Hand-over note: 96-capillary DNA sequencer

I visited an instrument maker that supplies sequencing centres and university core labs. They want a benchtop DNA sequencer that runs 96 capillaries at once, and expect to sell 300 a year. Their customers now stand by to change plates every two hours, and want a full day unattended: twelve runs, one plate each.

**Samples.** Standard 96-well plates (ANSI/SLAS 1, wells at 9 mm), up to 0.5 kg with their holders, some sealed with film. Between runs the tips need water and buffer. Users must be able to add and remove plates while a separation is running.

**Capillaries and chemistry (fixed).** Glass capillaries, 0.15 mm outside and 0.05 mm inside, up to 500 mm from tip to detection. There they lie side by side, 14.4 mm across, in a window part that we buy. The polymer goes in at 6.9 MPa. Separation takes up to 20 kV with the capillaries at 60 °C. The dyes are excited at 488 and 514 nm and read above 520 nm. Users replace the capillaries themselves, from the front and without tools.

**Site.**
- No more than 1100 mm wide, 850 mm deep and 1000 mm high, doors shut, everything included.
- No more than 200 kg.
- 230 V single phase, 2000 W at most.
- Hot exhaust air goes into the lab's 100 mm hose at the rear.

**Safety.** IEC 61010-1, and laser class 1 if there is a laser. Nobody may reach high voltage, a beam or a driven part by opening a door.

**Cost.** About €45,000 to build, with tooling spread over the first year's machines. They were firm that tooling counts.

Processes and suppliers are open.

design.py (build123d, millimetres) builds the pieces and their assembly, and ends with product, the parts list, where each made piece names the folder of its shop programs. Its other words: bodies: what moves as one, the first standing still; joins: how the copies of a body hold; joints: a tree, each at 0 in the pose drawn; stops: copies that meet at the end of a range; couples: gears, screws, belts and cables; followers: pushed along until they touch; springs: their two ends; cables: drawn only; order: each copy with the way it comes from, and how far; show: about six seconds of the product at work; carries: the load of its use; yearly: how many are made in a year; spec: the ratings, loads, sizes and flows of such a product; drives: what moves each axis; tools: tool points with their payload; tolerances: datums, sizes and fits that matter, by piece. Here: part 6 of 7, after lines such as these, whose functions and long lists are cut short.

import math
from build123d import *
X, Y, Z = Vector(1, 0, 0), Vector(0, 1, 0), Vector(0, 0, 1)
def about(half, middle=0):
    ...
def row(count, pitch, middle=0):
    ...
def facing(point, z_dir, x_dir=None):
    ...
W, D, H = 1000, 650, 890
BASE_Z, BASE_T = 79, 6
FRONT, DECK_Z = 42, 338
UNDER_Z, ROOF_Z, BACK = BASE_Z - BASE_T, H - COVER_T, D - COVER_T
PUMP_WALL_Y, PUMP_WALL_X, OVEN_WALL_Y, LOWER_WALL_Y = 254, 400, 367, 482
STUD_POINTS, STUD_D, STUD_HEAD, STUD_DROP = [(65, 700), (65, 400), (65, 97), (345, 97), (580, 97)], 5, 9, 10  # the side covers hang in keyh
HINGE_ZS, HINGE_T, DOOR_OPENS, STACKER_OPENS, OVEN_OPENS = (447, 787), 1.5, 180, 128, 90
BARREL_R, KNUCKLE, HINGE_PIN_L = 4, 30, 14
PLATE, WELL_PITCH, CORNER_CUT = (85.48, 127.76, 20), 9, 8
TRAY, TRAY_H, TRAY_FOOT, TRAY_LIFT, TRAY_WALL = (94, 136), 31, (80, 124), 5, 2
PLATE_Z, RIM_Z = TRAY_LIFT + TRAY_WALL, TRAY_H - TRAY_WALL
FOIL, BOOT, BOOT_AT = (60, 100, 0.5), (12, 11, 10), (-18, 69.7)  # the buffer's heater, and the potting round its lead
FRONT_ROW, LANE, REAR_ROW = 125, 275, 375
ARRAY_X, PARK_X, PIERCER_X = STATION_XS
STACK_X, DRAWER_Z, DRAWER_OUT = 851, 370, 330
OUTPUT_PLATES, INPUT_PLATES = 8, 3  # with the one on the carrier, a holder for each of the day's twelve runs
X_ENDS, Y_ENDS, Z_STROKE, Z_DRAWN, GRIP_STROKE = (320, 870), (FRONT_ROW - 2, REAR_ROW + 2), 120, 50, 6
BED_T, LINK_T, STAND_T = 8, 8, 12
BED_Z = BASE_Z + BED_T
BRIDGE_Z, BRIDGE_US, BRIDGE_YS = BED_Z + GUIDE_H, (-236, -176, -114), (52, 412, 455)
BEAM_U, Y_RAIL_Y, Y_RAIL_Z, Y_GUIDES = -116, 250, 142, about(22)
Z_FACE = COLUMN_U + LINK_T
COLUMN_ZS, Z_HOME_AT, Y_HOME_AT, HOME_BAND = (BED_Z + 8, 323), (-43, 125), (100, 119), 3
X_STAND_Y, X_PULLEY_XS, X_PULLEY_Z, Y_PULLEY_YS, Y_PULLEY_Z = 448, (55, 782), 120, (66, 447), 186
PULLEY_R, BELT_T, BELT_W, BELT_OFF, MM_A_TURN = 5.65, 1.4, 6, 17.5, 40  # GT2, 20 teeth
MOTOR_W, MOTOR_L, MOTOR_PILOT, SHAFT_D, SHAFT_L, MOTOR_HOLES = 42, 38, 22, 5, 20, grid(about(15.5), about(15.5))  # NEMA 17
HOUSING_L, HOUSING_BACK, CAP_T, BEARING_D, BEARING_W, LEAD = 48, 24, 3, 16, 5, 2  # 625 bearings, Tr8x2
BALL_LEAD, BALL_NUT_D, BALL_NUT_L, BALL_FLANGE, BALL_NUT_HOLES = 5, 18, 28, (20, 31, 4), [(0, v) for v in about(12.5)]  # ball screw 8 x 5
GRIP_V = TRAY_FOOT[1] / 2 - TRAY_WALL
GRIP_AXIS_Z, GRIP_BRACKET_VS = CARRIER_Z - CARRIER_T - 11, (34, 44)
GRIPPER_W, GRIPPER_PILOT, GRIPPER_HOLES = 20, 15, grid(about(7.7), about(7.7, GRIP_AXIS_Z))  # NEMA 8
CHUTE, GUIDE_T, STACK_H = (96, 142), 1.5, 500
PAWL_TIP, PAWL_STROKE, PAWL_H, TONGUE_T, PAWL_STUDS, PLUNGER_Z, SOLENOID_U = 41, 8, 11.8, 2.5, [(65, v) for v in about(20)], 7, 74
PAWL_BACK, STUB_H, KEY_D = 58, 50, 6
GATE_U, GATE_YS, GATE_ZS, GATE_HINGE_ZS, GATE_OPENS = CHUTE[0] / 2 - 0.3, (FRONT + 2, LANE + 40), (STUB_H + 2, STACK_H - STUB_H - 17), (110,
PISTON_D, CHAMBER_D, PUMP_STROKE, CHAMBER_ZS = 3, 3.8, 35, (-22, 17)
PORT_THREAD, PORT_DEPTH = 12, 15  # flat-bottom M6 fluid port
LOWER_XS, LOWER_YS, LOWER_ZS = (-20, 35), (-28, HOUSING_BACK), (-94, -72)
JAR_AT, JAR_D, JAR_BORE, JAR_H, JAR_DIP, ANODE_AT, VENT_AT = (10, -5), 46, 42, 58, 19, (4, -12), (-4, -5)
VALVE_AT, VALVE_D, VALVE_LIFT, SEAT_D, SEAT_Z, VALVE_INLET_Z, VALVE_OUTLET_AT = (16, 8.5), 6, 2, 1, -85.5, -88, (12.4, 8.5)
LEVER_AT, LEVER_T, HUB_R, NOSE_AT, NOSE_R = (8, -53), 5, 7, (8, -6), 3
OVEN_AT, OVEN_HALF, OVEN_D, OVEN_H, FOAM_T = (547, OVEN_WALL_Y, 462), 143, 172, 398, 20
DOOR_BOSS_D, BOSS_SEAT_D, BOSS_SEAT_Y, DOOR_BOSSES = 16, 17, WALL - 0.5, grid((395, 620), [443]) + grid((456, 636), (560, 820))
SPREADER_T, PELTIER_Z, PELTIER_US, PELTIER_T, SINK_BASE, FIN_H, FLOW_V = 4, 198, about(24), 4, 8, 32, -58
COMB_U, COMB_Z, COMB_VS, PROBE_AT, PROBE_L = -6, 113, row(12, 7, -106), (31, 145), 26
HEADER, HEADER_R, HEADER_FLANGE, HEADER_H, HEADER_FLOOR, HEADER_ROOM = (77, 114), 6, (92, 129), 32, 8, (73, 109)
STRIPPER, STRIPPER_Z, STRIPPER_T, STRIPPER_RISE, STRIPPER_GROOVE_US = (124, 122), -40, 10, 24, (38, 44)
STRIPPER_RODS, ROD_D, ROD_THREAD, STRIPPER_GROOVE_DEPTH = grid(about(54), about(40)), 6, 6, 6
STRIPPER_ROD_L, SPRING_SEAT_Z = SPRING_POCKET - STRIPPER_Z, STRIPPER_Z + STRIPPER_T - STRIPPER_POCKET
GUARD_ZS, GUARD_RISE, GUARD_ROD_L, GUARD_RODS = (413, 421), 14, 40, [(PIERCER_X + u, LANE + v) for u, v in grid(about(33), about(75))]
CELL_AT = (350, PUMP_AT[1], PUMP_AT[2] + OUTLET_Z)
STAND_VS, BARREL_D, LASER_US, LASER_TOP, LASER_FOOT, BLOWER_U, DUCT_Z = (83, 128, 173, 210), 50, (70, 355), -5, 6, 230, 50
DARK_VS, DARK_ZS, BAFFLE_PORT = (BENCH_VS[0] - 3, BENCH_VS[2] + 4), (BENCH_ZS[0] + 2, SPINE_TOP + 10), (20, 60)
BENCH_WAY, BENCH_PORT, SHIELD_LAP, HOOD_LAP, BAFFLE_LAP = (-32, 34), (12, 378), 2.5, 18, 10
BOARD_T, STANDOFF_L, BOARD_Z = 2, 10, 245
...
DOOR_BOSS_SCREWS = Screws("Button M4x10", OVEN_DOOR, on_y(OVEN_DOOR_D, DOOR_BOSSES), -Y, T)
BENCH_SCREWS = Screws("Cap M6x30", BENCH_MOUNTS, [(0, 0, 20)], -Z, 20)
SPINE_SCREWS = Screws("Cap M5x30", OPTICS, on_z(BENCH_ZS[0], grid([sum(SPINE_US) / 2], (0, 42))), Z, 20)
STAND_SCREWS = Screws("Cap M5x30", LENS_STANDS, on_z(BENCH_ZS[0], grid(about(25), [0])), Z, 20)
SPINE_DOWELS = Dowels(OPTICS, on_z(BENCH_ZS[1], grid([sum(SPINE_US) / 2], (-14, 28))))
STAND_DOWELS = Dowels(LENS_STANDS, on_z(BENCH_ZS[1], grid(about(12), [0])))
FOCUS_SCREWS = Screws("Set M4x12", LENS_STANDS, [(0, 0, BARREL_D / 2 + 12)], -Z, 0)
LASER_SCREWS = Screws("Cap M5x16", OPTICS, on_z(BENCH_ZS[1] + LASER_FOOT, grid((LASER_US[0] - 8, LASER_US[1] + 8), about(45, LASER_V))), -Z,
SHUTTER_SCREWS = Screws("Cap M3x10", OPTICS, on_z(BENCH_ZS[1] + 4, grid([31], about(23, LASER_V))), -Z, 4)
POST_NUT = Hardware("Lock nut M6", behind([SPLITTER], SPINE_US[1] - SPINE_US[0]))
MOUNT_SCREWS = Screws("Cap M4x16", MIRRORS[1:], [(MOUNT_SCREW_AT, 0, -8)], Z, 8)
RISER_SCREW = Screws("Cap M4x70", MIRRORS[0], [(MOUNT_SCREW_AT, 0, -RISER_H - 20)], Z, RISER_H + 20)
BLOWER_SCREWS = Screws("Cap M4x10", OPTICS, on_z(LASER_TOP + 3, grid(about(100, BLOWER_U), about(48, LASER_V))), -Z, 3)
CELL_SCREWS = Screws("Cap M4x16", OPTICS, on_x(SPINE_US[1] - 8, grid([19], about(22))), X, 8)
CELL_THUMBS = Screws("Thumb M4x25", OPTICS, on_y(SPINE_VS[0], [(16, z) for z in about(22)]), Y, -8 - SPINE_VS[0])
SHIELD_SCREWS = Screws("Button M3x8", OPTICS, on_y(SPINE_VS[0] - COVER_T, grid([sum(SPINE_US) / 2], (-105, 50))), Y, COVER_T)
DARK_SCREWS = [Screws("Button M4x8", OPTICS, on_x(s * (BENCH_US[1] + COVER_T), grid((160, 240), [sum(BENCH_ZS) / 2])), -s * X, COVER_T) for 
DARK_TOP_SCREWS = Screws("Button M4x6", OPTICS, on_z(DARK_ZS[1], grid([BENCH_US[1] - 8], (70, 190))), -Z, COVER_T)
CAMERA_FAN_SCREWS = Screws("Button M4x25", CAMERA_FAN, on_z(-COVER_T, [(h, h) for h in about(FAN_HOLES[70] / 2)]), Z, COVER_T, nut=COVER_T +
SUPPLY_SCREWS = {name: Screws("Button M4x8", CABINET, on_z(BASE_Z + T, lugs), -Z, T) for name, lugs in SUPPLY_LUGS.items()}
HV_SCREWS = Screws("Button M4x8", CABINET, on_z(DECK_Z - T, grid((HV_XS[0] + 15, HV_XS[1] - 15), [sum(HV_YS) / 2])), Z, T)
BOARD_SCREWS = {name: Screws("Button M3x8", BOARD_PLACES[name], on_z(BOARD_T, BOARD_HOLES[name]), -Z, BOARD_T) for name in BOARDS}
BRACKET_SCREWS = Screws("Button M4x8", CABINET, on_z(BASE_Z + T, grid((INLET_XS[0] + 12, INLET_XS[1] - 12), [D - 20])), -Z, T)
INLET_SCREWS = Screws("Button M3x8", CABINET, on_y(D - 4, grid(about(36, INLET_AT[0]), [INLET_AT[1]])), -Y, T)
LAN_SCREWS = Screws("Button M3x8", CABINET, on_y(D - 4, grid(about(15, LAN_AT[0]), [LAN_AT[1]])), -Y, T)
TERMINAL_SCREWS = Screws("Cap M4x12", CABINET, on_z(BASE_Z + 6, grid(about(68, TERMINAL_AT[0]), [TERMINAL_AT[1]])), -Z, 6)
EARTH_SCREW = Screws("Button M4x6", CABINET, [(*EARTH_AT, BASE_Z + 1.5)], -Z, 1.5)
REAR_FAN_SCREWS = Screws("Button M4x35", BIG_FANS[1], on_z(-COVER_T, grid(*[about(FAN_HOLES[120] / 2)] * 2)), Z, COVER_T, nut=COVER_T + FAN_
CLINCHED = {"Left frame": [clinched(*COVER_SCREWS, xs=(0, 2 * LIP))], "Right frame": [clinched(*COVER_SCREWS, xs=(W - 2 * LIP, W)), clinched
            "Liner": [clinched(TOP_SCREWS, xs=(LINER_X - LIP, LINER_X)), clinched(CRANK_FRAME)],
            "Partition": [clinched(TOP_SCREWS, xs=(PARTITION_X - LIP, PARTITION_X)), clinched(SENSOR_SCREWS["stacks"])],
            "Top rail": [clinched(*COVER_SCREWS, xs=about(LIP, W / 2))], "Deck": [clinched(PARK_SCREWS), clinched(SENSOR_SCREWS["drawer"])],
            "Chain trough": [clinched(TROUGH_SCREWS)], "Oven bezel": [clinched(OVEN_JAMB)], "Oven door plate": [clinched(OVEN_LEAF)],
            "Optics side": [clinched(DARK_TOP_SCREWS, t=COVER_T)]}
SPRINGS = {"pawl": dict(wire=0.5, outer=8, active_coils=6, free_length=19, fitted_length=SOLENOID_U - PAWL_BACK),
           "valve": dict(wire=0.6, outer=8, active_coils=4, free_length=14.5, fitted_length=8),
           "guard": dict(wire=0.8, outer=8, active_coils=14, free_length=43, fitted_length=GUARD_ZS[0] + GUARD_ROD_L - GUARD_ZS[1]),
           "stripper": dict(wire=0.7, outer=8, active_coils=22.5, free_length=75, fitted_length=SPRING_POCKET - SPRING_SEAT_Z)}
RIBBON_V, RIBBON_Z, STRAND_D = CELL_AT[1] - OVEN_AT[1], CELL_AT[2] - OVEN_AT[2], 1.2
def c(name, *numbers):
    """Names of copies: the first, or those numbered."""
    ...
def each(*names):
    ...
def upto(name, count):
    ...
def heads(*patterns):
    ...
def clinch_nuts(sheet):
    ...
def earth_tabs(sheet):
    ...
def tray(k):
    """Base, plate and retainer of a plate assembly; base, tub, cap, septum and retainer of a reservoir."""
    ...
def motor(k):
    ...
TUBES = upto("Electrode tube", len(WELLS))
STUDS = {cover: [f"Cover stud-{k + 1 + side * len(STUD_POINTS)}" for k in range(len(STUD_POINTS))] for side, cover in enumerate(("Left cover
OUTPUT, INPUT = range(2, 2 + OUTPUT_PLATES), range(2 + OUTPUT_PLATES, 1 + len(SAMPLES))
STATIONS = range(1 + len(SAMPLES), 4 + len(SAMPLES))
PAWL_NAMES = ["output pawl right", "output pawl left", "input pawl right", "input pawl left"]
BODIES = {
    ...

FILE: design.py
    "output stack": [name for k in OUTPUT for name in tray(k)],
    "input stack": [name for k in INPUT for name in tray(k)],
    "stack gate": each("Stack gate") + c("Hinge socket", 3, 4),
    "main door": each("Main door skin", "Main window", "Window gasket", "Head gasket", "Hinge stile", "Latch stile", "Door rail", "Rail tape", "Door cap", "Coded magnet")
    + c("Stile tape", 1, 3) + upto("Cranked door leaf", 2) + upto("Hinge socket", 2) + heads(CRANK_DOOR),
    "stacker door": each("Stacker door skin", "Slot window", "Slot gasket") + c("Hinge stile", 2) + c("Latch stile", 2) + upto("Stacker door rail", 2)
    + c("Stile tape", 2, 4) + upto("Stacker rail tape", 2) + upto("Butt door leaf", 2) + c("Coded magnet", 2) + heads(STACKER_LEAF),
    "oven door": each("Oven door skin", "Door insulation", "Oven door plate", "Oven gasket") + c("Butt door leaf", 3, 4) + c("Coded magnet", 3) + heads(OVEN_LEAF, DOOR_BOSS_SCREWS)
    + clinch_nuts("Oven door plate") + upto("Door boss", len(DOOR_BOSSES)),
}


def joined(how, ones, others):
    return [[a, b, how] for a in ones for b in others]


def paired(how, ones, others):
    return [[a, b, how] for a, b in zip(ones, others)]


JOINS = [
    # Frame and doors: stitch welds, MIG; stainless stacker, TIG stitches, and tacks along its keys
    *joined("weld", upto("Plinth band", 2) + upto("Base beam", 2) + upto("Foot boss", 4), each("Base plate")),
    *joined("weld", each("Left frame", "Right frame", "Deck brace", "Lower wall", "Liner", "Pump wall", "Oven wall", "Partition", "Slide bracket"), each("Deck")),
    *joined("weld", each("Lower wall", "Top rail"), each("Left frame", "Right frame")),
    *paired("weld", each("Liner niche", "Liner", "Oven wall", "Oven wall", "Catch bracket", "Chain shelf"), each("Liner", "Pump wall", "Pump wall", "Partition", "Partition", "Partition")),
    *paired("weld", each("Exhaust duct", "Oven bezel", "Optics baffle"), each("Rear cover", "Oven case", "Optics side")),
    *joined("weld", each("Hinge stile", "Latch stile"), each("Door rail", "Door cap")),
    *joined("weld", c("Hinge stile", 2) + c("Latch stile", 2), upto("Stacker door rail", 2)),
    *joined("weld", upto("Weld nut", 4), each("Oven case")),
    *joined("weld", upto("Bench mount", 3), each("Deck")),
    *(join for cover, studs in STUDS.items() for join in joined("weld", studs, each(cover))),
    *paired("weld", upto("Hinge pin", 2) + upto("Hinge socket", 2), upto("Cranked frame leaf", 2) + upto("Cranked door leaf", 2)),
    *(join for sheet in EARTH_TABS for join in joined("weld", earth_tabs(sheet), each(sheet))),
    *(join for sheet in CLINCHED for join in joined("press", clinch_nuts(sheet), each(sheet))),
    *joined("weld", upto("Stack guide", 4), each("Drawer", "Stack collar")),
    *paired("weld", upto("Stack key", 2) + c("Hinge pin", 3, 4), c("Stack guide", 2, 4, 1, 1)),
    *joined("weld", c("Hinge socket", 3, 4), each("Stack gate")),
    # Door skins: acrylic foam tape. Panes: glazing tape. Bosses and small parts: methacrylate adhesive
    *paired("glue", upto("Stile tape", 4), upto("Hinge stile", 2) + upto("Latch stile", 2)),
    *paired("glue", each("Rail tape") + upto("Stacker rail tape", 2), each("Door rail") + upto("Stacker door rail", 2)),
    *joined("glue", c("Stile tape", 1, 3) + each("Rail tape", "Window gasket", "Head gasket"), each("Main door skin")),
    *joined("glue", each("Window gasket", "Head gasket"), each("Main window")),
    *joined("glue", c("Stile tape", 2, 4) + upto("Stacker rail tape", 2) + each("Slot gasket"), each("Stacker door skin")),
    *joined("glue", each("Slot window"), each("Slot gasket")),
    *joined("glue", upto("Cover boss", 4) + upto("Green lamp", 2) + each("Amber lamp", "Red lamp"), each("Fascia")),
    *joined("glue", c("Cover boss", 5, 6, 7), each("Left strip")),
    *paired("glue", upto("Catch magnet", 4) + each("Gate magnet"), each("Partition", "Catch bracket", "Oven bezel", "Oven bezel") + c("Stack guide", 2)),
    *paired("glue", upto("Coded magnet", 3), upto("Latch stile", 2) + each("Oven door plate")),
    *paired("glue", upto("Rubber pad", 2), each("Gripper jaw", "Cell cover")),
    *paired("glue", upto("Buffer", 2), each("Motor stand", "Idler stand")),
    *joined("press", BED_DOWELS.names + FRAME_DOWELS.names, each("Base plate")),
    *joined("press", SPINE_DOWELS.names + STAND_DOWELS.names, each("Optical plate")),
    *joined("press", RAIL_DOWELS.names, each("Sampler bed")),
    *(join for dowels, seat in ((SLIDER_DOWELS, "Z slider"), (TABLE_DOWELS, "Lift table"), (POST_DOWELS, "Lift post")) for join in joined("press", dowels.names, each(seat))),
    *joined("press", each("Diamond pin"), each("Z slider")),
    *joined("press", upto("Standoff", 12), each("Lower wall")),
    *paired("snap", upto("Grommet", 6), each("Lower wall", "Lower wall", "Deck", "Deck", "Partition", "Partition")),
    *paired("snap", upto("Small grommet", 6), each("Pump wall", "Pump wall", "Oven wall", "Oven wall", "Pump wall", "Lower wall")),
    *paired("snap", upto("Middle grommet", 3) + each("Hood grommet", "Spreader grommet", "Switch grommet"),
            each("Pump wall", "Oven case", "Deck", "Optics baffle", "Heat spreader", "Oven case")),
    *joined("press", upto("Jaw pin", 2), each("Gripper jaw")),
    *joined("glue", upto("Piercer blade", 8), each("Piercer")),
    # Pump
    *joined("glue", each("Anode", "Dip tube", "Jar collar"), each("Lower block")),
    *paired("press", each("Anode jar"), each("Jar seal")),
    *paired("rests", each("Polymer bottle", "Drip tray"), each("Bottle clip", "Deck")),
    # Oven and array
    *joined("glue", each("Back insulation", "Left insulation", "Right insulation", "Roof insulation"), each("Oven case")),
    *joined("glue", each("Door insulation") + upto("Door boss", len(DOOR_BOSSES)), each("Oven door skin")),
    *paired("glue", each("Oven gasket", "Separator comb", "Electrode plate", "Header cover"), each("Oven door plate", "Flow plate", "Load header", "Load header")),
    *joined("glue", upto("Peltier module", 2), each("Cold block")),
    *joined("press", upto("Oven pin", 4), each("Oven floor")),
    *joined("glue", TUBES + each("Potting"), each("Load header")),
    *joined("solder", TUBES, each("Electrode plate")),
    *paired("press", each("HV contact"), each("Oven floor")),
    *paired("rests", each("Ribbon seal"), each("Left insulation")),
    # Optics
    *paired("glue", upto("Mirror", 4) + each("Beam splitter"), upto("Mirror mount", 4) + each("Mirror post")),
    *joined("glue", upto("Focusing lens", 2) + each("Cell heater"), each("Cell holder")),
    *joined("glue", each("Laser filter", "Grating"), each("Grating cell")),
    # Plates
    *paired("snap", upto("Retainer", STATIONS[-1]), upto("Plate base", STATIONS[-1])),
    *paired("rests", upto("Reservoir cap", 3) + upto("Septum", 3), upto("Reservoir", 3) + upto("Reservoir cap", 3)),
    *joined("glue", each("Buffer heater"), c("Plate base", STATIONS[0])),
    *paired("rests", c("Plate base", 1, *STATIONS), each("Carrier", "Deck", "Deck", "Deck")),
    *[[f"Plate base-{k}", f"Retainer-{k - 1}", "rests"] for k in (*OUTPUT[1:], *INPUT[1:])],
]


def joint(name, kind, on, place, axis, span=None, moves=None, **more):
    """A joint at a place's origin, along or about an axis of the cabinet."""
    return dict(name=name, type=kind, on=on, moves=moves or name, at=list(place.position), axis=list(axis), **({"range": list(span)} if span else {}), **more)


LOW = {"z": -Z_DRAWN}
LEVER_TURN = round(math.degrees(math.asin((VALVE_LIFT - NOSE_AT[1]) / math.hypot(*NOSE_AT)) - math.atan2(-NOSE_AT[1], NOSE_AT[0])), 1)
HEADROOM = {name: ROOF_Z - STACK_Z - TRAY_H * count for name, count in (("output stack", OUTPUT_PLATES), ("input stack", INPUT_PLATES))}
JOINTS = [
    joint("x", "slide", "frame", GUIDES["x"][1], X, [x - ARRAY_X for x in X_ENDS], "x carriage", after=LOW),
    joint("y", "slide", "x carriage", GUIDES["y"][0], Y, [y - LANE for y in Y_ENDS], "y carriage", after=LOW),
    joint("z", "slide", "y carriage", GUIDES["z"][0], Z, (-Z_DRAWN, Z_STROKE - Z_DRAWN), "carrier"),
    joint("gripper", "slide", "carrier", Z_CAR * Pos(0, GRIP_V, GRIP_AXIS_Z), -Y, (0, GRIP_STROKE), "jaw"),
    joint("x rotor", "hinge", "frame", X_MOTOR, Y),
    joint("x idler", "hinge", "frame", X_IDLER * Pos(0, 0, BELT_OFF), Y),
    joint("y rotor", "hinge", "x carriage", Y_MOTOR, X),
    joint("y idler", "hinge", "x carriage", Y_IDLER * Pos(0, 0, BELT_OFF), X),
    joint("z rotor", "hinge", "y carriage", Z_DRIVE * Pos(0, 0, HOUSING_L - BEARING_W), Z),
    joint("pump", "slide", "frame", GUIDES["pump"][0], -Z, (0, PUMP_STROKE), "piston"),
    joint("pump rotor", "hinge", "frame", PUMP_DRIVE * Pos(0, 0, HOUSING_L - BEARING_W), -Z),
    joint("valve", "hinge", "frame", ROTARY, Y, (0, LEVER_TURN), "valve lever"),
    joint("valve pin", "slide", "frame", VALVE, -Z, (0, VALVE_LIFT)),
    joint("stripper", "slide", "frame", ARRAY, Z, (0, STRIPPER_RISE)),
    joint("piercer guard", "slide", "frame", Pos(PIERCER_X, LANE, GUARD_ZS[1]), Z, (0, GUARD_RISE)),
    joint("drawer", "slide", "frame", DRAWER * Pos(0, LANE, 0), -Y, (0, DRAWER_OUT), after={"stacker door": STACKER_OPENS}, holds_by=["Slide runner-1", "Slide channel-1"]),
    *(joint(name, "slide", "drawer", q * Pos(PAWL_BACK, 0, PLUNGER_Z), X * (-1) ** k, (0, PAWL_STROKE)) for k, (name, q) in enumerate(zip(PAWL_NAMES, PAWLS))),
    *(joint(name, "slide", "drawer", SAMPLES[k - 1], Z, (0, HEADROOM[name]), lifts_off=True) for name, k in (("output stack", OUTPUT[0]), ("input stack", INPUT[0]))),
    joint("main door", "hinge", "frame", DOOR_HINGES[0], -Z, (0, DOOR_OPENS), holds_by="hand", lifts_off=True),
    joint("stacker door", "hinge", "frame", BUTT_HINGES[0], Z, (0, STACKER_OPENS), holds_by="hand", lifts_off=True),
    joint("stack gate", "hinge", "drawer", GATE_HINGES[0], -Z, (0, GATE_OPENS), after={"stacker door": STACKER_OPENS, "drawer": DRAWER_OUT}, holds_by="hand", lifts_off=True),
    joint("oven door", "hinge", "frame", BUTT_HINGES[2], Z, (0, OVEN_OPENS), after={"main door": DOOR_OPENS}, holds_by="hand", lifts_off=True),
]


def stop(name, at, a, b):
    return dict(joint=name, at=at, between=[a, b])


STOPS = [
    stop("main door", 0, "Latch stile-1", "Catch magnet-1"), stop("stacker door", 0, "Latch stile-2", "Catch magnet-2"), stop("oven door", 0, "Oven door plate-1", "Catch magnet-3"),
    stop("drawer", 0, "Slide runner-1", "Slide channel-1"), stop("drawer", DRAWER_OUT, "Slide runner-1", "Slide channel-1"),
    stop("output stack", 0, f"Plate base-{OUTPUT[0]}", "Pawl-1"), stop("output stack", HEADROOM["output stack"], f"Retainer-{OUTPUT[-1]}", "Top cover-1"),
    stop("input stack", 0, f"Plate base-{INPUT[0]}", "Pawl-3"), stop("input stack", HEADROOM["input stack"], f"Retainer-{INPUT[-1]}", "Top cover-1"),
    stop("stripper", 0, "Stripper-1", "Stripper rod-1"), stop("valve pin", VALVE_LIFT, "Valve pin-1", "Lower block-1"),
    stop("piercer guard", 0, "Piercer guard-1", "Guard rod-1"), stop("stack gate", 0, "Stack gate-1", "Gate magnet-1"),
]

COUPLES = [
    dict(follows="x rotor", drive="x", ratio=-360 / MM_A_TURN, between=["Pulley-1", "Belt clamp-1"], belt="X belt-1"),
    dict(follows="x idler", drive="x rotor", between=["Idler-1", "Pulley-1"], belt="X belt-1"),
    dict(follows="y rotor", drive="y", ratio=360 / MM_A_TURN, between=["Pulley-2", "Belt clamp-2"], belt="Y belt-1"),
    dict(follows="y idler", drive="y rotor", between=["Idler-2", "Pulley-2"], belt="Y belt-1"),
    dict(follows="z rotor", drive="z", ratio=-360 / LEAD, between=["Z lead screw-1", "Z lead nut-1"], unit=True),
    dict(follows="pump rotor", drive="pump", ratio=-360 / BALL_LEAD, between=["Pump lead screw-1", "Pump lead nut-1"], unit=True),
]


def spring(copy, seat, length, bodies):
    return {"copy": copy, "from": [bodies[0], list(seat.position)], "to": [bodies[1], list((seat * Pos(0, 0, length)).position)]}


SPRING_ENDS = [
    *(spring(f"Pawl spring-{k}", q * facing((PAWL_BACK, 0, PLUNGER_Z), X), SPRINGS["pawl"]["fitted_length"], (name, "drawer")) for k, (name, q) in enumerate(zip(PAWL_NAMES, PAWLS), 1)),
    *(spring(f"Stripper spring-{k}", ARRAY * Pos(*q, SPRING_SEAT_Z), SPRINGS["stripper"]["fitted_length"], ("stripper", "frame")) for k, q in enumerate(STRIPPER_RODS, 1)),
    *(spring(f"Guard spring-{k}", Pos(*q, GUARD_ZS[1]), SPRINGS["guard"]["fitted_length"], ("piercer guard", "frame")) for k, q in enumerate(GUARD_RODS, 1)),
    spring("Valve spring-1", PUMP * Pos(*VALVE_AT, LOWER_ZS[1]), SPRINGS["valve"]["fitted_length"], ("frame", "valve pin")),
]


def drive(name, by, rated, peak, speed):
    return dict(joint=name, by=by, rated=rated, peak=peak, speed=speed, brake=False)


# The Z screw locks itself. A stroke of the pump delivers 247 microlitres. Its driver chops in SpreadCycle, and is trimmed to 0.22 A against a gauge: 59 N, of which 10 N go to the seals, and 6.9 MPa.
# Its ball screw passes on 85 to 95% of the torque, which keeps that between 6.4 and 7.3 MPa, and gives way to any more. The seals' drag holds the piston when it is off.
# The trimmer ends at 0.26 A, where the motor stalls at 69 N and 8.4 MPa, or 8.9 at most; the fittings bear 10 MPa. Should the limit fail, the relief valve opens at 8.5 MPa.
DRIVES = [
    drive("x", motor(1)[:2], 40, 60, 200), drive("y", motor(2)[:2], 40, 60, 150), drive("z", motor(3)[:2], 150, 300, 40), drive("pump", motor(4)[:2], 59, 69, 5),
    drive("gripper", each("Gripper motor", "Gripper rod"), 20, 25, 12), drive("valve", each("Rotary solenoid", "Rotary armature"), 0.2, 0.2, 200),
    *(drive(name, c("Solenoid", k) + c("Plunger", k), 2, 8, 100) for k, name in enumerate(PAWL_NAMES, 1)),
]


# ---- Order of assembly
def put(names, way=None, travel=120, **more):
    names = [names] if isinstance(names, str) else names
    names = [n if n[0] == "@" or n.rpartition("-")[2].isdigit() else f"{n}-1" for n in names]
    return {"put": names, **({"from": [round(v, 4) for v in way], "travel": travel} if way else {}), **more}

def screwed(*patterns, then=lambda at: []):
    """A step for each way that washers, screws and nuts come from. then: the further moves that lead out from a screw's place."""
    ways = {}
    for stage in ("washers", "names", "nuts"):
        for s in patterns:
            for name, place in zip(getattr(s, stage), s.places):
                moves = [along(place, -10)] if stage == "nuts" else [along(place, s.length + 3), *then(place.position)]
                ways.setdefault((stage, *(tuple(round(v, 3) + 0.0 for v in move) for move in moves)), []).append(name)
    return [put(names, path=[list(move) for move in moves]) for (_, *moves), names in ways.items()]


def fitted(sheet, way=None, travel=120):
    """A sheet that comes with its clinch nuts and earth tabs."""
    ways, small = {}, [(name, place) for nuts in CLINCHED.get(sheet, []) for name, place in zip(nuts.names, nuts.places)]
    for name, place in small + list(zip(earth_tabs(sheet), EARTH_TABS.get(sheet, []))):
        ways.setdefault(tuple(round(v) for v in along(place)), []).append(name)
    steps = [put(sheet), *(put(names, out, 6) for out, names in ways.items())]
    return group(sheet.lower(), steps, way, travel) if way else steps


def group(name, steps, way=None, travel=120, **more):
    return [{"group": name, "steps": steps}, put("@" + name, way, travel, **more)]


def along(place, sign=1):
    return place.z_axis.direction * sign


def belt_drive(k, motor_place, idler_place, motor_screws, belt):
    out = along(motor_place)
    return [*group(f"belt motor {k}", [put(motor(k)), put(c("Pulley", k), out, 30), *screwed(SET_SCREWS[k - 1])], -out, 40), *screwed(motor_screws),
            put(c("Idler pin", k), out, 30), put(IDLER_WASHERS.names[k - 1], -out, 12), put(IDLER_NUTS.names[k - 1], -out, 12),
            put(c("Idler", k), out, 20), put(c("Idler clip", k), -idler_place.x_axis.direction, 12),
            put(belt, in_place="wound")]


def screw_drive(k, ties):
    """Housing, bearings, coupling and motor go onto the lead screw, on the bench."""
    out = along(SCREW_DRIVES[k - 1])
    bearings = [put(c("Bearing outer", n) + c("Bearing inner", n), out, 25) for n in (2 * k, 2 * k - 1)]
    return [*group(f"housing {k}", [put(c("Drive housing", k)), *bearings, put(c("Bearing cap", k), out, 20)], -out, 50),
            put(BEARING_NUTS.names[k - 1], -out, 45), put(c("Coupling", k), -out, 40), put(motor(k + 2), -out, 30), *screwed(ties, SET_SCREWS[k + 1])]


def mirror_steps(k, way):
    return group(f"mirror {k}", [put(c("Mirror mount", k)), put(c("Mirror", k), MIRRORS[k - 1].x_axis.direction, 10)], way, 40)


def side_cover_steps(cover, way):
    """It is hung on the frame by its studs, and pushed down."""
    return group(cover.lower(), [*fitted(cover), put(STUDS[cover], -way, 10)], path=[[0, 0, STUD_DROP], list(way * 120)])


def tray_steps(k):
    first, *others = tray(k)
    return [put(first), *(put(name, Z, 40) for name in others)]


BASE = [put("Base plate"), put(upto("Foot boss", 4), -Z), put(upto("Base beam", 2), -Z), put("Plinth band", -Z), put("Plinth band-2", -Z), put(upto("Levelling foot", 4), -Z),
        put(BED_DOWELS.names + FRAME_DOWELS.names, Z, 20)]

SAMPLER = [
    put("Sampler bed"), put(["Motor stand", "Idler stand", *RAIL_DOWELS.names], Z), *screwed(X_STAND_SCREWS, IDLER_STAND_SCREWS), put("Buffer-1", X, 20), put("Buffer-2", -X, 20),
    *belt_drive(1, X_MOTOR, X_IDLER, X_MOTOR_SCREWS, "X belt"),
    put(["X rail-1", "X guide block-1"], Z), put(["X rail-2", *c("X guide block", 2, 3)], -Y, 40), put("Photo sensor-1", Z), *screwed(RAIL_SCREWS["x"], SENSOR_SCREWS["x"]),
    *group("bridge", [put("Bridge"), put("Y beam", Z), *screwed(BEAM_SCREWS), put(["Y rail", *upto("Y guide block", 2)], X), put(["Photo sensor-2", *c("End stop", 1, 2)], X),
                      *screwed(RAIL_SCREWS["y"], SENSOR_SCREWS["y"])], Z),
    *screwed(GUIDE_SCREWS["x"]), put("Belt clamp-1", Y, 40), *screwed(X_CLAMP_MOUNT), put("Clamp plate-1", path=[[0, 0, 2], [0, 40, 0]]), *screwed(X_CLAMP_SCREWS),
    *belt_drive(2, Y_MOTOR, Y_IDLER, Y_MOTOR_SCREWS, "Y belt"),
    put("Z column", X), *screwed(GUIDE_SCREWS["y"]), put("Belt clamp-2", -X, 40), *screwed(Y_CLAMP_MOUNT), put("Clamp plate-2", path=[[0, 0, 2], [-40, 0, 0]]), *screwed(Y_CLAMP_SCREWS),
    put("Chain link-3", Z, 20), *screwed(LINK_SCREWS["y"][0]), put("Chain bracket", -X, 40), *screwed(CHAIN_BRACKET_SCREWS), put("Chain mast", Z, 40), *screwed(MAST_SCREWS),
    put(c("Chain link", 2, 4), Z, 20), *screwed(LINK_SCREWS["x"][1], LINK_SCREWS["y"][1]),
    put(["Z rail", *upto("Z guide block", 2)], X), put(["Photo sensor-3", *c("End stop", 3, 4)], X), *screwed(RAIL_SCREWS["z"], SENSOR_SCREWS["z"]),
    *group("slider", [put("Z slider"), put([*SLIDER_DOWELS.names, "Diamond pin"], Z, 20)], X), *screwed(GUIDE_SCREWS["z"]),
    *group("z drive", [put(["Z lead screw", "Z lead nut"]), *screw_drive(1, Z_TIE_SCREWS)], X), *screwed(Z_HOUSING_SCREWS),
    *group("lift", [put("Lift table"), put(TABLE_DOWELS.names, Z, 20), put("Lift post", Z), *screwed(POST_SCREWS), put(POST_DOWELS.names, Z, 20)], Z, 200), *screwed(TABLE_SCREWS, Z_NUT_SCREWS),
    *group("gripper", [put("Gripper bracket"), put(["Gripper motor", "Gripper rod"], -Y, 40), *screwed(GRIPPER_SCREWS),
                       *group("jaw", [put("Gripper jaw"), put(upto("Jaw pin", 2), -Y, 40), put("Rubber pad-1", Y, 10)], Y, 40), put("Carrier", -Y, 80), *screwed(GRIP_BRACKET_SCREWS)], Z), *screwed(CARRIER_SCREWS),
]

FRAME = [
    *fitted("Deck"), put("Deck brace", -Z), put(upto("Bench mount", 3), Z, 20), put("Lower wall", -Z), put("Pump wall", Z, 600), *fitted("Liner", -Y, 260), put("Oven wall", Z, 600), *fitted("Partition", Z, 600),
    put("Liner niche", -X), put(["Catch bracket", "Slide bracket", "Chain shelf"], X, 250), *fitted("Left frame", -X), *fitted("Right frame", X), *fitted("Top rail", Z), put(upto("Standoff", 12), -Y, 30),
    put(c("Grommet", 1, 2) + c("Small grommet", 1, 2, 3, 4, 6) + c("Middle grommet", 1), Y, 20), put(c("Grommet", 3, 4) + c("Middle grommet", 3), Z, 20), put(c("Grommet", 5, 6), -X, 20),
    put(upto("Catch magnet", 2), -Y, 20), put("Small grommet-5", X, 20), put("Chain link-5", Z, 20), *screwed(LINK_SCREWS["drawer"][0]),
    put("Door switch-1", path=[[0, 20, 0], [-40, 0, 0], [0, -120, 0]]), put("Door switch-2", path=[[0, 20, 0], [60, 0, 0], [0, -120, 0]]), *screwed(DOOR_SWITCH_SCREWS),
    put(c("Photo sensor", 5, 6), X, 30), put("Photo sensor-7", Z, 30), *screwed(SENSOR_SCREWS["stacks"], SENSOR_SCREWS["drawer"]),
    put("Nest plate", path=[[0, 0, 20], [-30, 0, 0], [0, -200, 0]]), put("Park nest", path=[[0, 0, 20], [0, -480, 0]]),
    *screwed(NEST_SCREWS, PARK_SCREWS), put("Drip tray", Z, 600),
    put(["Interior lamp", "Bottle clip"], -Y, 350), put("Barcode reader", path=[[-30, 0, 0], [0, 0, -260]]), *screwed(READER_SCREWS, then=lambda at: [X * -40, Z * -260]),
    *screwed(LAMP_SCREWS, CLIP_SCREWS), put("HV supply", Z), *screwed(HV_SCREWS),
]

OVEN_STEPS = [
    *fitted("Oven case"), put(upto("Weld nut", 4), -Y, 20), *fitted("Oven bezel", -Y), put("Middle grommet-2", Y, 20), put("Switch grommet", -X, 20),
    put("Heat sink", Y, 40), *screwed(SINK_MOUNT), put("Back insulation", -Z, 400), put("Roof insulation", -Z, 400), put(["Left insulation", "Right insulation"], -Z, 400),
    put("Door switch-3", path=[[0, 7, 0], [60, 0, 0], [0, -60, 0]]), *screwed(OVEN_SWITCH_SCREWS), put([*c("Catch magnet", 3, 4), *c("Butt frame leaf", 3, 4)], -Y, 20), *screwed(OVEN_JAMB),
    *group("heat pump", [put("Cold block"), put(upto("Peltier module", 2), Y, 20)], -Y, 200), put("Heat spreader", -Z, 400), put("Spreader grommet", -Y, 20), *screwed(SINK_SCREWS),
    put("Sink fan", Y, 40), *screwed(SINK_FAN_SCREWS), put(["Oven thermistor", "Thermal fuse", *upto("Flow spacer", 4)], -Y, 40), *screwed(THERMAL_SCREWS),
    *group("flow", [put("Flow plate"), put([*upto("Oven fan", 3), "Air thermistor"], Y, 40), *screwed(SMALL_FAN_SCREWS)], path=[[0, -32, 0], [0, 0, -400]]), *screwed(FLOW_SCREWS),
    put("Separator comb", -Y, 130),
    *group("floor", [put("Oven floor"), put(upto("Stripper spring", 4), -Z, 60), put("Stripper", -Z, 40), put(upto("Stripper rod", 4), -Z, 60), put("HV contact", Z, 30)], -Z, 70),
    put(upto("Oven pin", 2), Y, 30), put(c("Oven pin", 3, 4), X, 30), *screwed(FLOOR_SCREWS),
]

OVEN_DOOR_STEPS = [put("Oven door skin"), put([*upto("Door boss", len(DOOR_BOSSES)), "Door insulation"], Y, 40), *fitted("Oven door plate", Y, 20), *screwed(DOOR_BOSS_SCREWS),
                   put(["Oven gasket", "Coded magnet-3", *c("Butt door leaf", 3, 4)], Y, 20), *screwed(OVEN_LEAF)]
HUNG = [[0, 0, HINGE_PIN_L + 1], [4, 0, 0], [0, -250, 0]]

ARRAY_STEPS = [put("Load header"), *group("electrodes", [put("Electrode plate"), put(TUBES, -Z, 10)], Z, 80), put("Potting", in_place="poured"), put("Header cover", Z, 20)]

PUMP_STEPS = [
    put("Pump plate"), put(["Pump rail", "Pump guide block"], -Y, 40), put(["Photo sensor-4", *upto("Mounting pin", 2)], -Y, 40), *screwed(RAIL_SCREWS["pump"], SENSOR_SCREWS["pump"]),
    put(["Rotary solenoid", "Rotary armature"], Y, 40), *screwed(ROTARY_SCREWS), put("Valve lever", -Y, 40), *screwed(LEVER_SCREW),
    *group("pump block", [put("Pump block"), put("Piston seal-1", Z, 25), *group("lantern", [put("Lantern ring"), put("Lantern seal", Z, 20), put("Piston seal-2", Z, 20)], Z, 25),
                          put("Seal gland", Z, 20), *screwed(GLAND_SCREWS),
                          put(["Fitting-1", "Trap plug-1", "Relief valve"], -Y, 20), put("Trap plug-2", -X, 20), put("Check valve", -Z, 20)], -Y, 80),
    put(upto("Knurled nut", 2), -Y, 20),
    *group("pump drive", [put(["Pump lead screw", "Pump lead nut"]), put("Piston ram", -Z, 70), *screwed(PUMP_NUT_SCREWS), put("Piston", -Z, 20), put("Piston keeper", -Z, 70),
                          *screwed(KEEPER_SCREWS), *screw_drive(2, PUMP_TIE_SCREWS)], Z, 200),
    *screwed(PUMP_HOUSING_SCREWS, GUIDE_SCREWS["pump"]),
    *group("lower block", [put("Lower block"), put("Anode", Z, 70), put("Dip tube", -Z, 20), put("Fitting-2", -Y, 20), put("Valve spring", Z, 20),
                           *group("valve pin", [put("Valve pin"), put("Valve seal", -Z, 20)], Z, 40),
                           *group("jar collar", [put("Jar collar"), put("Jar seal", -Z, 20)], -Z, 30)], -Y, 80), *screwed(LOWER_SCREWS),
    put("Pump hood", -Y, 80), *screwed(*HOOD_SCREWS),
]

OPTICS_STEPS = [
    put("Optical plate"), put(SPINE_DOWELS.names + STAND_DOWELS.names, Z, 20),
    *group("spine", [put("Optics spine"), put("Mirror post", X, 40), put(POST_NUT.names, -X, 20), put(["Beam splitter", "Heat break"], X, 30),
                     *(step for k in (2, 3, 4) for step in mirror_steps(k, X)), *screwed(MOUNT_SCREWS),
                     *group("cell", [put("Cell holder"), put("Focusing lens-1", -Z, 10), put("Focusing lens-2", Z, 10), put("Cell heater", Y, 30)], X, 60), *screwed(CELL_SCREWS)], Z),
    *screwed(SPINE_SCREWS),
    *group("spectrograph 1", [put("Lens stand-1"), put("Collecting lens", Y, 60)], path=[[0, 0, 8], [0, 40, 0], [0, 0, 200]]),
    *group("spectrograph 2", [put("Lens stand-2"), put("Grating cell", Y, 40), put("Laser filter", Y, 30), put("Grating", Y, 30)], Z, 200),
    *group("spectrograph 3", [put("Lens stand-3"), put("Camera lens", Y, 60)], Z, 200),
    *group("camera", [put("Lens stand-4"), put("CCD camera", Y, 60)], Z, 200), *screwed(STAND_SCREWS, FOCUS_SCREWS),
    put(["Mirror riser", "Shutter", "Laser head"], Z, 150), *mirror_steps(1, Z), *screwed(RISER_SCREW, SHUTTER_SCREWS, LASER_SCREWS),
    put("Blower", Z, 150), *screwed(BLOWER_SCREWS),
    *group("dark box", [*fitted("Optics side"), put("Optics baffle", -X, 100), put("Hood grommet", Y, 20)], Z, 280), *screwed(DARK_SCREWS[1]),
]

DRAWER_STEPS = [
    put("Drawer"), put(upto("Stack guide", 4), Z, 40), put(upto("Stack key", 2), Z, STACK_H + 10), put(["Gate magnet", *c("Hinge pin", 3, 4)], X, 110),
    put(["Stack collar", "Chain link-6"], Z, 40), *screwed(LINK_SCREWS["drawer"][1]),
    put(["Slide channel-1", "Slide runner-1"], -X, 40), put(["Slide channel-2", "Slide runner-2"], X, 40), *screwed(SLIDE_INNER),
    *(step for k in range(1, 5) for step in group(f"pawl {k}", [put(c("Pawl", k)), put(c("Pawl spring", k), X * (-1) ** (k + 1), 30),
                                                                put(c("Solenoid", k) + c("Plunger", k), X * (-1) ** (k + 1), 40)], X * (-1) ** (k + 1), 80)),
    *screwed(SOLENOID_SCREWS, SHOULDERS), put("Stack funnel", -Z, 40), *screwed(FUNNEL_SCREWS),
    *(step for k in (*OUTPUT, *INPUT) for step in group(f"plate {k}", tray_steps(k), Z, STACK_H + 20)),
    *group("gate", [put("Stack gate"), put(c("Hinge socket", 3, 4), -X, 20)], path=[[0, 0, HINGE_PIN_L + 1], [80, 0, 0]]),
]

FRONT_STEPS = [
    *group("fascia", [put("Fascia"), put([*upto("Cover boss", 4), *upto("Green lamp", 2), "Amber lamp", "Red lamp"], Y, 50), put(["Power button", *upto("Push button", 2)], -Y, 40),
                      put(["Power button nut", *upto("Push button nut", 2)], Y, 50)], -Y), *screwed(FASCIA_SCREWS, then=lambda at: [Y * D]),
    *(step for k in (1, 2) for step in group(f"frame hinge {k}", [put(c("Cranked frame leaf", k)), put(c("Hinge pin", k), -Y, 20)], -Y, 60)),
    put(upto("Butt frame leaf", 2), -Y, 60), *screwed(CRANK_FRAME, STACKER_JAMB),
    *group("main door", [put("Door rail"), put("Hinge stile", -X), put("Latch stile", X), put("Door cap", Z), put("Coded magnet-1", Y, 20), put([*c("Stile tape", 1, 3), "Rail tape"], -Y, 20),
                         *group("glazed skin", [put("Main door skin"), put(["Window gasket", "Head gasket"], Y, 150), put("Main window", Y, 150)], -Y, 200),
                         *(step for k in (1, 2) for step in group(f"door hinge {k}", [put(c("Cranked door leaf", k)), put(c("Hinge socket", k), -Y, 20)], -X, 40)),
                         *screwed(CRANK_DOOR)], path=HUNG),
    *group("left strip", [put("Left strip"), put(c("Cover boss", 5, 6, 7), Y, 50)], path=[[-3, -3, 0], [-130, 0, 0]]), *screwed(STRIP_SCREWS, then=lambda at: [Y * D]),
    *group("stacker door", [put("Hinge stile-2"), put(upto("Stacker door rail", 2), -X), put("Latch stile-2", -X), put(c("Stile tape", 2, 4) + upto("Stacker rail tape", 2), -Y, 20),
                            put("Stacker door skin", -Y), put("Slot gasket", Y, 60),
                            put("Slot window", Y, 60), put([*upto("Butt door leaf", 2), "Coded magnet-2"], Y, 20), *screwed(STACKER_LEAF)], path=HUNG),
]

ORDER = [
    *BASE, *group("autosampler", SAMPLER, Z, 200), *screwed(BED_BOLTS),
    put(["Logic supply", "Drive supply", "Laser supply", "Terminal block", "Earth washer"], Z, 200), put("Earth lug", Z, 20), *screwed(*SUPPLY_SCREWS.values(), TERMINAL_SCREWS, EARTH_SCREW),
    *group("upper frame", FRAME, Z, 400), *screwed(FRAME_BOLTS, then=lambda at: [Z * H]),
    *group("trough", [*fitted("Chain trough"), put("Chain link-1", Z, 20), *screwed(LINK_SCREWS["x"][0])], -X, 600), *screwed(TROUGH_SCREWS),
    put(["Motion board", "Power board", "Computer"], Y, 200), *screwed(*BOARD_SCREWS.values()),
    *group("inlet", [put("Inlet bracket"), put(["Mains inlet", "Network socket"], -Y, 40), *screwed(INLET_SCREWS, LAN_SCREWS)], Y, 100), *screwed(BRACKET_SCREWS, then=lambda at: [Z * 160, Y * 60]),
    *group("piercer", [put("Piercer"), put(upto("Piercer blade", 8) + upto("Guard spring", 4), -Z, 20), put("Piercer guard", -Z, 20), put(upto("Guard rod", 4), -Z, 55)],
           path=[[0, -30, 0], [-30, 0, 0], [0, -320, 0]]), *screwed(PIERCER_SCREWS, PIERCER_SIDE_SCREWS),
    *group("drawer", DRAWER_STEPS, -Y, 480), *screwed(SLIDE_OUTER, then=lambda at: [X * (100 if at.X > STACK_X else -100)]),
    *group("plate 1", tray_steps(1), Z, 600), *(step for k in STATIONS for step in group(f"reservoir {k}", tray_steps(k), path=[[0, 0, 36], [-60, 0, 0], [0, -220, 0]])),
    *group("pump", PUMP_STEPS, -Y, 260), *screwed(PUMP_BOLTS), put("Polymer bottle", path=[[8, 0, 30], [0, -220, 0]]),
    put("Anode jar", path=[[0, 0, -JAR_DIP - 1], [-40, -100, 0], [0, 0, 30], [0, -150, 0]]),
    *group("oven", OVEN_STEPS, -Y, 420), *screwed(OVEN_BOLTS),
    *group("optics", OPTICS_STEPS, Y, 460), *screwed(BENCH_SCREWS),
    *group("hood", [put("Optics hood"), put("Camera fan", Z, 20), *screwed(CAMERA_FAN_SCREWS)], path=[[0, 0, 22], [0, 420, 0]]), *screwed(DARK_SCREWS[0], DARK_TOP_SCREWS),
    put("Beam shield", -Y, 220), *screwed(SHIELD_SCREWS),
    *group("array", ARRAY_STEPS, path=[[0, 0, 63], [14, 0, 0], [0, -320, 0]]), *screwed(HEADER_SCREWS, then=lambda at: [X * 14, Y * -320]),
    put("Array window", -Y, 220), put("Array head", path=[[PORT_DEPTH + 2, 0, 0], [0, -250, 0]]), put("Ribbon seal", -Y, 220),
    *group("cell cover", [put("Cell cover"), put("Rubber pad-2", Y, 10)], -Y, 220), *screwed(CELL_THUMBS), *group("oven door", OVEN_DOOR_STEPS, path=HUNG), *FRONT_STEPS,
    *side_cover_steps("Left cover", -X), *side_cover_steps("Right cover", X), *screwed(SIDE_TOP, SIDE_REAR), *fitted("Top cover", Z), *screwed(TOP_SCREWS),
    *group("rear cover", [*fitted("Rear cover"), put("Exhaust duct", Y), put("Rear fan", -Y), *screwed(REAR_FAN_SCREWS)], Y), *screwed(REAR_SCREWS),
]


# ---- Cables and tubes
def cable(d, finish, *way, shift=0):
    """Straight runs through points (x, y, z) or (x, y, z, radius), bent at 3.5 diameters. A body's name in the way carries the points after it."""
    body, points = "frame", []
    for w in way:
        if isinstance(w, str):
            body = w
        else:
            x, y, z, *radius = w
            points.append((body, Vector(x, y, z), max([3.5 * d, *radius])))
    runs = [(b[1] - a[1]).normalized() for a, b in zip(points, points[1:])]
    through = [(*points[0][:2], runs[0])]
    for (body, at, radius), before, after in zip(points[1:], runs, runs[1:]):
        reach = radius * math.tan(math.radians(before.get_angle(after)) / 2)
        through += [(body, at - before * reach, before), (body, at + after * reach, after)] if reach > 0.1 else [(body, at, after)]
    through.append((*points[-1][:2], runs[-1]))
    aside = (X + Y + Z) * shift
    return {"d": d, "finish": finish,
            "through": [[body, [round(v, 2) for v in at + aside - run * aside.dot(run)], [round(v, 4) for v in run]] for body, at, run in through]}


def twin(*way):
    """A red and a black wire, side by side."""
    return [cable(1.4, finish, *way, shift=shift) for finish, shift in (("red rubber", 0.5), ("black rubber", -0.5))]


def within(datum, *points):
    return [(*(datum * Pos(p[:3])).position, *p[3:]) for p in points]


def plug(board, name, k=0, by=0):
    """From socket k of a row into the rear bay; by: along it, where two wires share it."""
    u, v = sockets(board, name)[k]
    return within(BOARD_PLACES[board], (u + by, v, BOARD_T), (u + by, v, 40))


def computer_plug(u, v, top):
    return within(BOARD_PLACES["computer"], (u, v, top), (u, v, 48))


def supply_screw(name, y, rise):
    xs, ys, h = SUPPLIES[name]
    return [(xs[1] - 6, y, BASE_Z + h - 10), (xs[1] - 6, y, rise)]


def terminal(way, pole, rise):
    return [(TERMINAL_XS[way], POLES[pole], BASE_Z + 16), (TERMINAL_XS[way], POLES[pole], rise)]


def mains_lead(way, rise, *onward):
    """Three cores, laid up together, from one way of the terminal block to a unit."""
    x, y = TERMINAL_XS[way], TERMINAL_AT[1]
    return [cable(2, CORES[pole], (x - s, at - s, BASE_Z + 16), (x - s, at - s, 115), (x, y, 140), (x, y, rise, *onward[0][3:]), *onward, shift=s) for s, (pole, at) in zip(row(3, 1.5), POLES.items())]


def earth_lead(way, sheet, *via):
    """From the earth bar to the tab on a sheet."""
    return cable(2.5, EARTH, terminal(way, "earth", 0)[0], *via, *within(EARTH_TABS[sheet][0], (0, 0, 30), (0, 0, 10)))


def back(way):
    return way[::-1]


def forward(dx, dz, y):
    """Through the left grommet of the lower wall, as far as y."""
    x, z = LOWER_PORTS[0][0] + dx, LOWER_PORTS[0][1] + dz
    return [(x, LOWER_WALL_Y + 50, z), (x, y, z)]


def upward(side, dx, dy, z):
    """Through the deck's left (0) or right (1) grommet, as far as z."""
    x, y = DECK_PORTS[side][0] + dx, DECK_PORTS[side][1] + dy
    return [(x, y, DECK_Z - 30), (x, y, z)]


def through_chain(name, aside, end=-LINK_L / 2):
    """From the fixed link of a cable chain round its bend to the moving one, so far aside of the middle; it begins and ends at x = end of the links."""
    (fixed, moving), (first, second), r, z = CHAIN_ENDS[name], CHAIN_BODIES[name], CHAIN_R[name] - 1, LINK_H / 2
    reach = CHAIN_REACH[name]
    beyond = reach + (fixed.inverse() * moving).position.X
    return [first, *within(fixed, (end, aside, z), (-reach, aside, z, r)), second, *within(moving, (-beyond, aside, z, r), (end, aside, z))]


def x_loop(k):
    """Lane k, along the trough and through the X chain; it ends over the bridge, ready to turn down."""
    (x, z), aside = LOWER_PORTS[1], row(7, 3.4)[k]
    y, u = X_CHAIN_Y + aside, ARRAY_X + MAST_U + 26 + 3.6 * k
    return [(x - 12 + 4 * (6 - k), LOWER_WALL_Y + 50, z), (x - 12 + 4 * (6 - k), y, z), (x - 50, y, z), (x - 90, y, TROUGH_Z + LINK_H / 2), *through_chain("x", aside, LINK_L / 2),
            (u, y, CHAIN_TOPS["x"] + LINK_H / 2)]


def x_drop(k, y, z):
    u, _, top = x_loop(k)[-1]
    return [*x_loop(k), (u, y, top), (u, y, z)]


def y_loop(k, v):
    """From lane k of the X chain down to the bridge, and on through the Y chain as far as v behind the Z column."""
    aside, low = row(4, -4)[k - 2], BRIDGE_Z + LINK_T + LINK_H / 2
    u = ARRAY_X + Y_CHAIN_U - aside
    return [*x_drop(k, 416, low), (u, 360, low), *through_chain("y", aside, LINK_L / 2), (u, LANE + v, Y_LOOP_Z)]

def drawer_loop(k):
    """From the right grommet through the drawer's chain to solenoid k, above and beside the stack sensors' line of sight."""
    aside, top, over = row(4, 4)[k], DRAWER_Z + 2 * PLUNGER_Z + 1, DRAWER_Z + 36
    x, end = DRAWER_CHAIN_X + aside, (PAWLS[k] * Pos(SOLENOID_U + 4 + 5 * (k // 2), 0, 0)).position + Y * 9
    way = through_chain("drawer", aside, LINK_L / 2)
    return [*upward(1, -6 + 4 * k, -12, 520), (x, 296, 520), (x, 296, way[1][2]), *way, (x, 378, way[-1][2]), (x, 368, over), (x, 358, over),
            (end.X, 358 if k % 2 == 0 else 330, over), (end.X, end.Y, over), (end.X, end.Y, top)]


def into_oven(k, du, dz, v):
    """Over the optics and through the port in the oven's back, as far as v."""
    u, z = OVEN_PORT[0] + du, OVEN_PORT[1] + dz
    return [*upward(0, -8 + 3 * k, 12, OVEN_AT[2] + z), *within(OVEN, (u, 85, z), (u, v, z))]


def into_hood(dx, du, dv, z):
    """Under the optical plate and up through its port, as far as z."""
    x, y, low = CELL_AT[0] + BENCH_PORT[0] + du, CELL_AT[1] + BENCH_PORT[1] + dv, DECK_Z + 17
    return [*upward(0, dx, 6 + dv, low), (x, y, low), (x, y, z)]


def over_pump(k, x, y):
    """Through the port over the pump, to stand over (x, y)."""
    px, z = PUMP_PORT[0] + 5 * (k - 1), PUMP_PORT[1]
    return [*upward(0, -10 + 5 * k, -10, z), (px, PUMP_WALL_Y + 60, z), (px, PUMP_WALL_Y - 3, z), (x, y, z)]


def to_fascia(k, x, y, z):
    """Along the left frame to the back of a button or lamp, whose terminals end at y."""
    lane = LOWER_PORTS[0][1] + 3 * k - 9
    return [*plug("power", "panel", 6 - k), *forward(-10, 3 * k - 9, 468), (20, 468, lane), (20, 90, lane), (min(x - 20, 100), y + 25 - 12 * (x > 100), z), (x, y + 25 - 12 * (x > 100), z), (x, y, z)]


def ribbon(k):
    """Eight capillaries of the 500 mm array, from their row of tips round the oven to their place in the window."""
    y, lane, z = row(12, WELL_PITCH, LANE)[k], OVEN_AT[1] + COMB_VS[k], row(12, STRAND_D, CELL_AT[2])[k]
    up, left, top = OVEN_AT[0] + COMB_U, OVEN_AT[0] - 100, OVEN_AT[2] + COMB_Z + 49
    return cable(STRAND_D, "#b06a20 plastic", (ARRAY_X, y, OVEN_AT[2] + HEADER_H), (ARRAY_X, y, 530, 22), (up, lane, 530, 30), (up, lane, top, 45), (left, CELL_AT[1], top, 45),
                 (left, CELL_AT[1], z, 20), (CELL_AT[0] + 13, CELL_AT[1], z))


MAINS, MOTOR_LEAD, SIGNAL, RED, EARTH = "black rubber", "black rubber", "grey rubber", "red rubber", "#8fb82a rubber"
CHAIN_BODIES = {"x": ("frame", "x carriage"), "y": ("x carriage", "y carriage"), "drawer": ("frame", "drawer")}
CHAIN_REACH, Y_LOOP_Z = {"x": 246, "y": 126, "drawer": 234}, CHAIN_TOPS["y"] + LINK_H / 2
CORES = {"live": "brown rubber", "neutral": "blue rubber", "earth": EARTH}
BLOWER_WAY = [(x, y, z, 24.5) for x, y, z in ((*BLOWER_PORT, 270), (*BLOWER_PORT, DECK_Z + 20), (BLOWER_PORT[0], 462, DECK_Z + 20), (BLOWER_PORT[0], 462, 570),
                                              (BLOWER_PORT[0], 550, 570), (CELL_AT[0] + BLOWER_U + 80, 550, 570))]
FOIL_WAY = [(330, 500, FOIL_PORT[1] + 4), (330, *FOIL_PORT), (PUMP_WALL_X + 22, *FOIL_PORT),
            *within(RESERVOIRS[0], *((u, BOOT_AT[1] + 1.5, PLATE_Z + BOOT[2] / 2) for u in (PUMP_WALL_X + 22 - ARRAY_X, BOOT_AT[0] - BOOT[0] / 2)))]
CELL_WAY = [*plug("power", "heater"), *into_hood(9, 1, 5, CELL_AT[2] + BAFFLE_PORT[1]),
            *within(OPTICS, (BAFFLE_PORT[0], 250, BAFFLE_PORT[1]), (BAFFLE_PORT[0], 44, BAFFLE_PORT[1]), (16, 44, 0), (16, 28, 0))]
CAMERA_BACK, CAMERA_LEAD_Z = CELL_AT[1] + STAND_VS[3] + 100, CELL_AT[2] - 17
MOTOR_PLUG, ENCODER_PLUG = (MOTOR_W / 2 + 6, 0, 4 - MOTOR_L), (24, 0, -MOTOR_L - 5)
INLET_BACK, MODULE_TOP, LASER_SUPPLY_TOP, PORT_Z = D - 56, PELTIER_Z + 20, BASE_Z + SUPPLIES["laser"][2], OVEN_PORT[1]

# Mains, 230 V 15 A: inlet with filter and breaker > terminal block > laser supply (6 A), blower (0.4 A), 24 V supply (2.5 A), 5 V supply (0.3 A). Each supply has its own fuse.
# The blower's lead is a sheathed cable, H05VV-F 3G0.75, with a grommet of its own behind the walls: no mains core enters a bay that a door opens.
# Earth goes from the inlet to its own stud on the base, and from the earth bar to a tab on the frame, the oven and each cover.
# 24 V 21 A, drive supply > power board, where every branch has a fuse that its plugs and wires bear.
# Steady: Peltier modules in series, behind the thermal fuse (6 A, fuse 7.5), six fans and the lamp (0.8 A, fuse 1.5), camera (1.3 A, fuse 2), cell and buffer heaters (1.3 A, fuse 2),
#     door loops (fuse 0.5), motion board's logic (fuse 0.5).
# Behind a 10 A fuse and two relays, which the main and oven doors hold: high-voltage module (2 A, fuse 3), shutter and the laser's remote input (0.14 A, fuse 0.5).
# Behind two more relays, which the stacker door holds too: motion board (4 A at most), four pawl solenoids (0.35 A each, fuse 2), valve solenoid (0.85 A, fuse 2).
# So the stacker may be loaded while a separation runs. The product has no stop button: opening any door cuts the drives.
# The controller compares the doors' two channels; once a door has opened or they differ, it keeps its outputs off until it is started again.
# 5 V 10 A, logic supply > computer (2 A; it feeds the barcode reader). Each board steps its own 5 V down from the steady 24 V.
# Motion board: one TMC2226 driver (2 A) each for X, Y, Z, pump and gripper; inputs for four encoders, four home sensors, two stack sensors and the drawer's
#     home sensor; Z does not rise under the stacker until that one sees the drawer. No axis has a brake.
# Power board: a MOSFET for each switched output, a relay that turns the Peltier modules round; inputs for three buttons and four thermistors; outputs for four lamps.
# The oven is held to its air thermistor; the one on the spreader limits the Peltier modules. The buffer heater's screen is earthed at the deck, and its lines are clamped on the board.
# -20 kV 2 mA, high-voltage module > silicone lead > sprung contact > electrode plate and tips > capillaries > pump > anode > earthed return to the module.
CABLES = [
    # Mains and earth
    *(cable(3, CORES[pole], (TERMINAL_XS[way], INLET_BACK, INLET_AT[1]), *back(terminal(way, pole, INLET_AT[1]))) for way, pole in ((4, "live"), (5, "neutral"))),
    cable(3, EARTH, (900, INLET_BACK, INLET_AT[1]), (900, EARTH_AT[1] + 2, INLET_AT[1]), (EARTH_AT[0] - 10, EARTH_AT[1] + 2, INLET_AT[1]), (EARTH_AT[0] - 10, EARTH_AT[1] + 2, BASE_Z + 1.5)),
    cable(3, EARTH, *terminal(11, "earth", 116), (EARTH_AT[0] - 13, EARTH_AT[1] - 2, 116), (EARTH_AT[0] - 13, EARTH_AT[1] - 2, BASE_Z + 1.5)),
    *mains_lead(0, 240, *back(supply_screw("laser", 600, 240))),
    *mains_lead(1, 250, *back(supply_screw("24 V", 560, 250))),
    *mains_lead(2, 260, (540, 610, 260), (500, 610, 160), *back(supply_screw("5 V", 610, 160))),
    *mains_lead(3, 270, *BLOWER_WAY),
    cable(7, MAINS, (TERMINAL_XS[3], TERMINAL_AT[1], 150), (TERMINAL_XS[3], TERMINAL_AT[1], 270), *BLOWER_WAY),  # the sheath of these three cores
    earth_lead(4, "Deck"),
    earth_lead(5, "Top cover", (TERMINAL_XS[5], POLES["earth"], 290), *upward(1, 5, 12, DECK_Z + 30)),
    earth_lead(6, "Oven case", (TERMINAL_XS[6], POLES["earth"], 296), *upward(1, 12, 6, 594), (770, 558, 594), (700, 558, 594), (700, 558, 800), (620, 430, 800)),
    earth_lead(7, "Rear cover", (TERMINAL_XS[7], POLES["earth"], 295)),
    earth_lead(9, "Right cover", (TERMINAL_XS[9], POLES["earth"], 200)),
    earth_lead(10, "Left cover", (TERMINAL_XS[10], POLES["earth"], 290), (TERMINAL_XS[10], 620, 310), (60, 620, 310), (60, 580, 270)),
    cable(2.5, EARTH, (HV_XS[1], 474, DECK_Z + 7), *within(EARTH_TABS["Deck"][1], (0, -26, 7), (0, -0.4, 7))),
    cable(10, MAINS, (DECK_PORTS[1][0], LASER_PORT[0], LASER_SUPPLY_TOP), (DECK_PORTS[1][0], *LASER_PORT), (CELL_AT[0] + LASER_US[1], *LASER_PORT)),
    # Low-voltage rails and data
    cable(6, RED, *supply_screw("24 V", 600, 175), *back(plug("power", "supply"))),
    cable(5, RED, *plug("power", "motors"), *back(plug("motion", "supply"))),
    cable(4, RED, *supply_screw("5 V", 585, 170), *back(computer_plug(24, -38, 15))),
    cable(3, SIGNAL, *computer_plug(28, 36, 12), *back(plug("motion", "link"))),
    cable(3, SIGNAL, *computer_plug(16, 36, 12), *back(plug("power", "link"))),
    cable(5, "blue rubber", (LAN_AT[0], D - 34, LAN_AT[1]), (LAN_AT[0], 575, LAN_AT[1]), (LAN_AT[0], 575, 280), (560, 575, 280), *back(computer_plug(-24, -38, 15))),
    cable(3, SIGNAL, *plug("power", "laser"), (580, 520, 270), (580, 520, LASER_SUPPLY_TOP)),
    # Autosampler
    cable(4, MOTOR_LEAD, *plug("motion", "x motor"), *forward(0, 0, 414), *within(X_MOTOR, (45, *MOTOR_PLUG[1:]), MOTOR_PLUG)),
    cable(3, SIGNAL, *plug("motion", "encoders", 3), *forward(6, 4, 405), *within(X_MOTOR, (51, *ENCODER_PLUG[1:]), ENCODER_PLUG)),
    cable(2.5, SIGNAL, *plug("motion", "sensors", 6), *forward(0, 8, 378), (60, 378, 173), (60, 378, BED_Z + 5), (110, 378, BED_Z + 5), (110, 395.5, BED_Z + 5)),
    cable(3.5, MOTOR_LEAD, *plug("motion", "y motor"), *x_drop(0, 398, Y_PULLEY_Z), *within(Y_MOTOR, (49, *MOTOR_PLUG[1:]), MOTOR_PLUG)),
    cable(3, SIGNAL, *plug("motion", "encoders", 2), *x_drop(1, 406, Y_PULLEY_Z), *within(Y_MOTOR, (41, *ENCODER_PLUG[1:]), ENCODER_PLUG)),
    cable(2.5, SIGNAL, *plug("motion", "sensors", 5), *x_drop(6, 416, Y_HOME_AT[1]), *within(X_CAR, (BEAM_U - 17, 370, Y_HOME_AT[1]), (BEAM_U - 17, *Y_HOME_AT), (BEAM_U, *Y_HOME_AT))),
    cable(3.5, MOTOR_LEAD, *plug("motion", "z motor"), *y_loop(4, 52), *within(Y_CAR, (-96, 52, Y_LOOP_Z), (-96, 52, 101)), *within(Z_DRIVE, (48, 30, -32), (48, *MOTOR_PLUG[1:]), MOTOR_PLUG)),
    cable(3, SIGNAL, *plug("motion", "encoders", 1), *y_loop(5, 48.5), *within(Y_CAR, (-101, 48.5, Y_LOOP_Z), (-101, 48.5, 91)), *within(Z_DRIVE, (44, 26.5, -42), (44, *ENCODER_PLUG[1:]), ENCODER_PLUG)),
    cable(3, MOTOR_LEAD, *plug("motion", "gripper"), *y_loop(3, 55.5), *within(Y_CAR, (-50, 55.5, Y_LOOP_Z), (-50, 55.5, 150, 24)), "carrier",
          *within(Y_CAR, (0, 30, 150, 24)), *within(Z_CAR, (0, 30, GRIP_AXIS_Z - GRIPPER_W / 2))),
    cable(2.5, SIGNAL, *plug("motion", "sensors", 4), *y_loop(2, 38), *within(Y_CAR, (Y_CHAIN_U - 6, 38, Y_LOOP_Z + 22), (Y_CHAIN_U - 6, -56, Y_LOOP_Z + 22), (Z_FACE + 6, -56, Y_LOOP_Z + 22),
                                                                              (Z_FACE + 6, -60, Z_HOME_AT[1]), (Z_FACE + 6, Z_HOME_AT[0] - 4.5, Z_HOME_AT[1]))),
    *(cable(5, "black plastic", *through_chain(name, aside)) for name in CHAIN_ENDS for aside in about(LINK_W / 2 - 1)),
    # Stacker
    *(wire for k in range(4) for wire in twin(*plug("power", "pawls", 3 - k), *drawer_loop(k))),
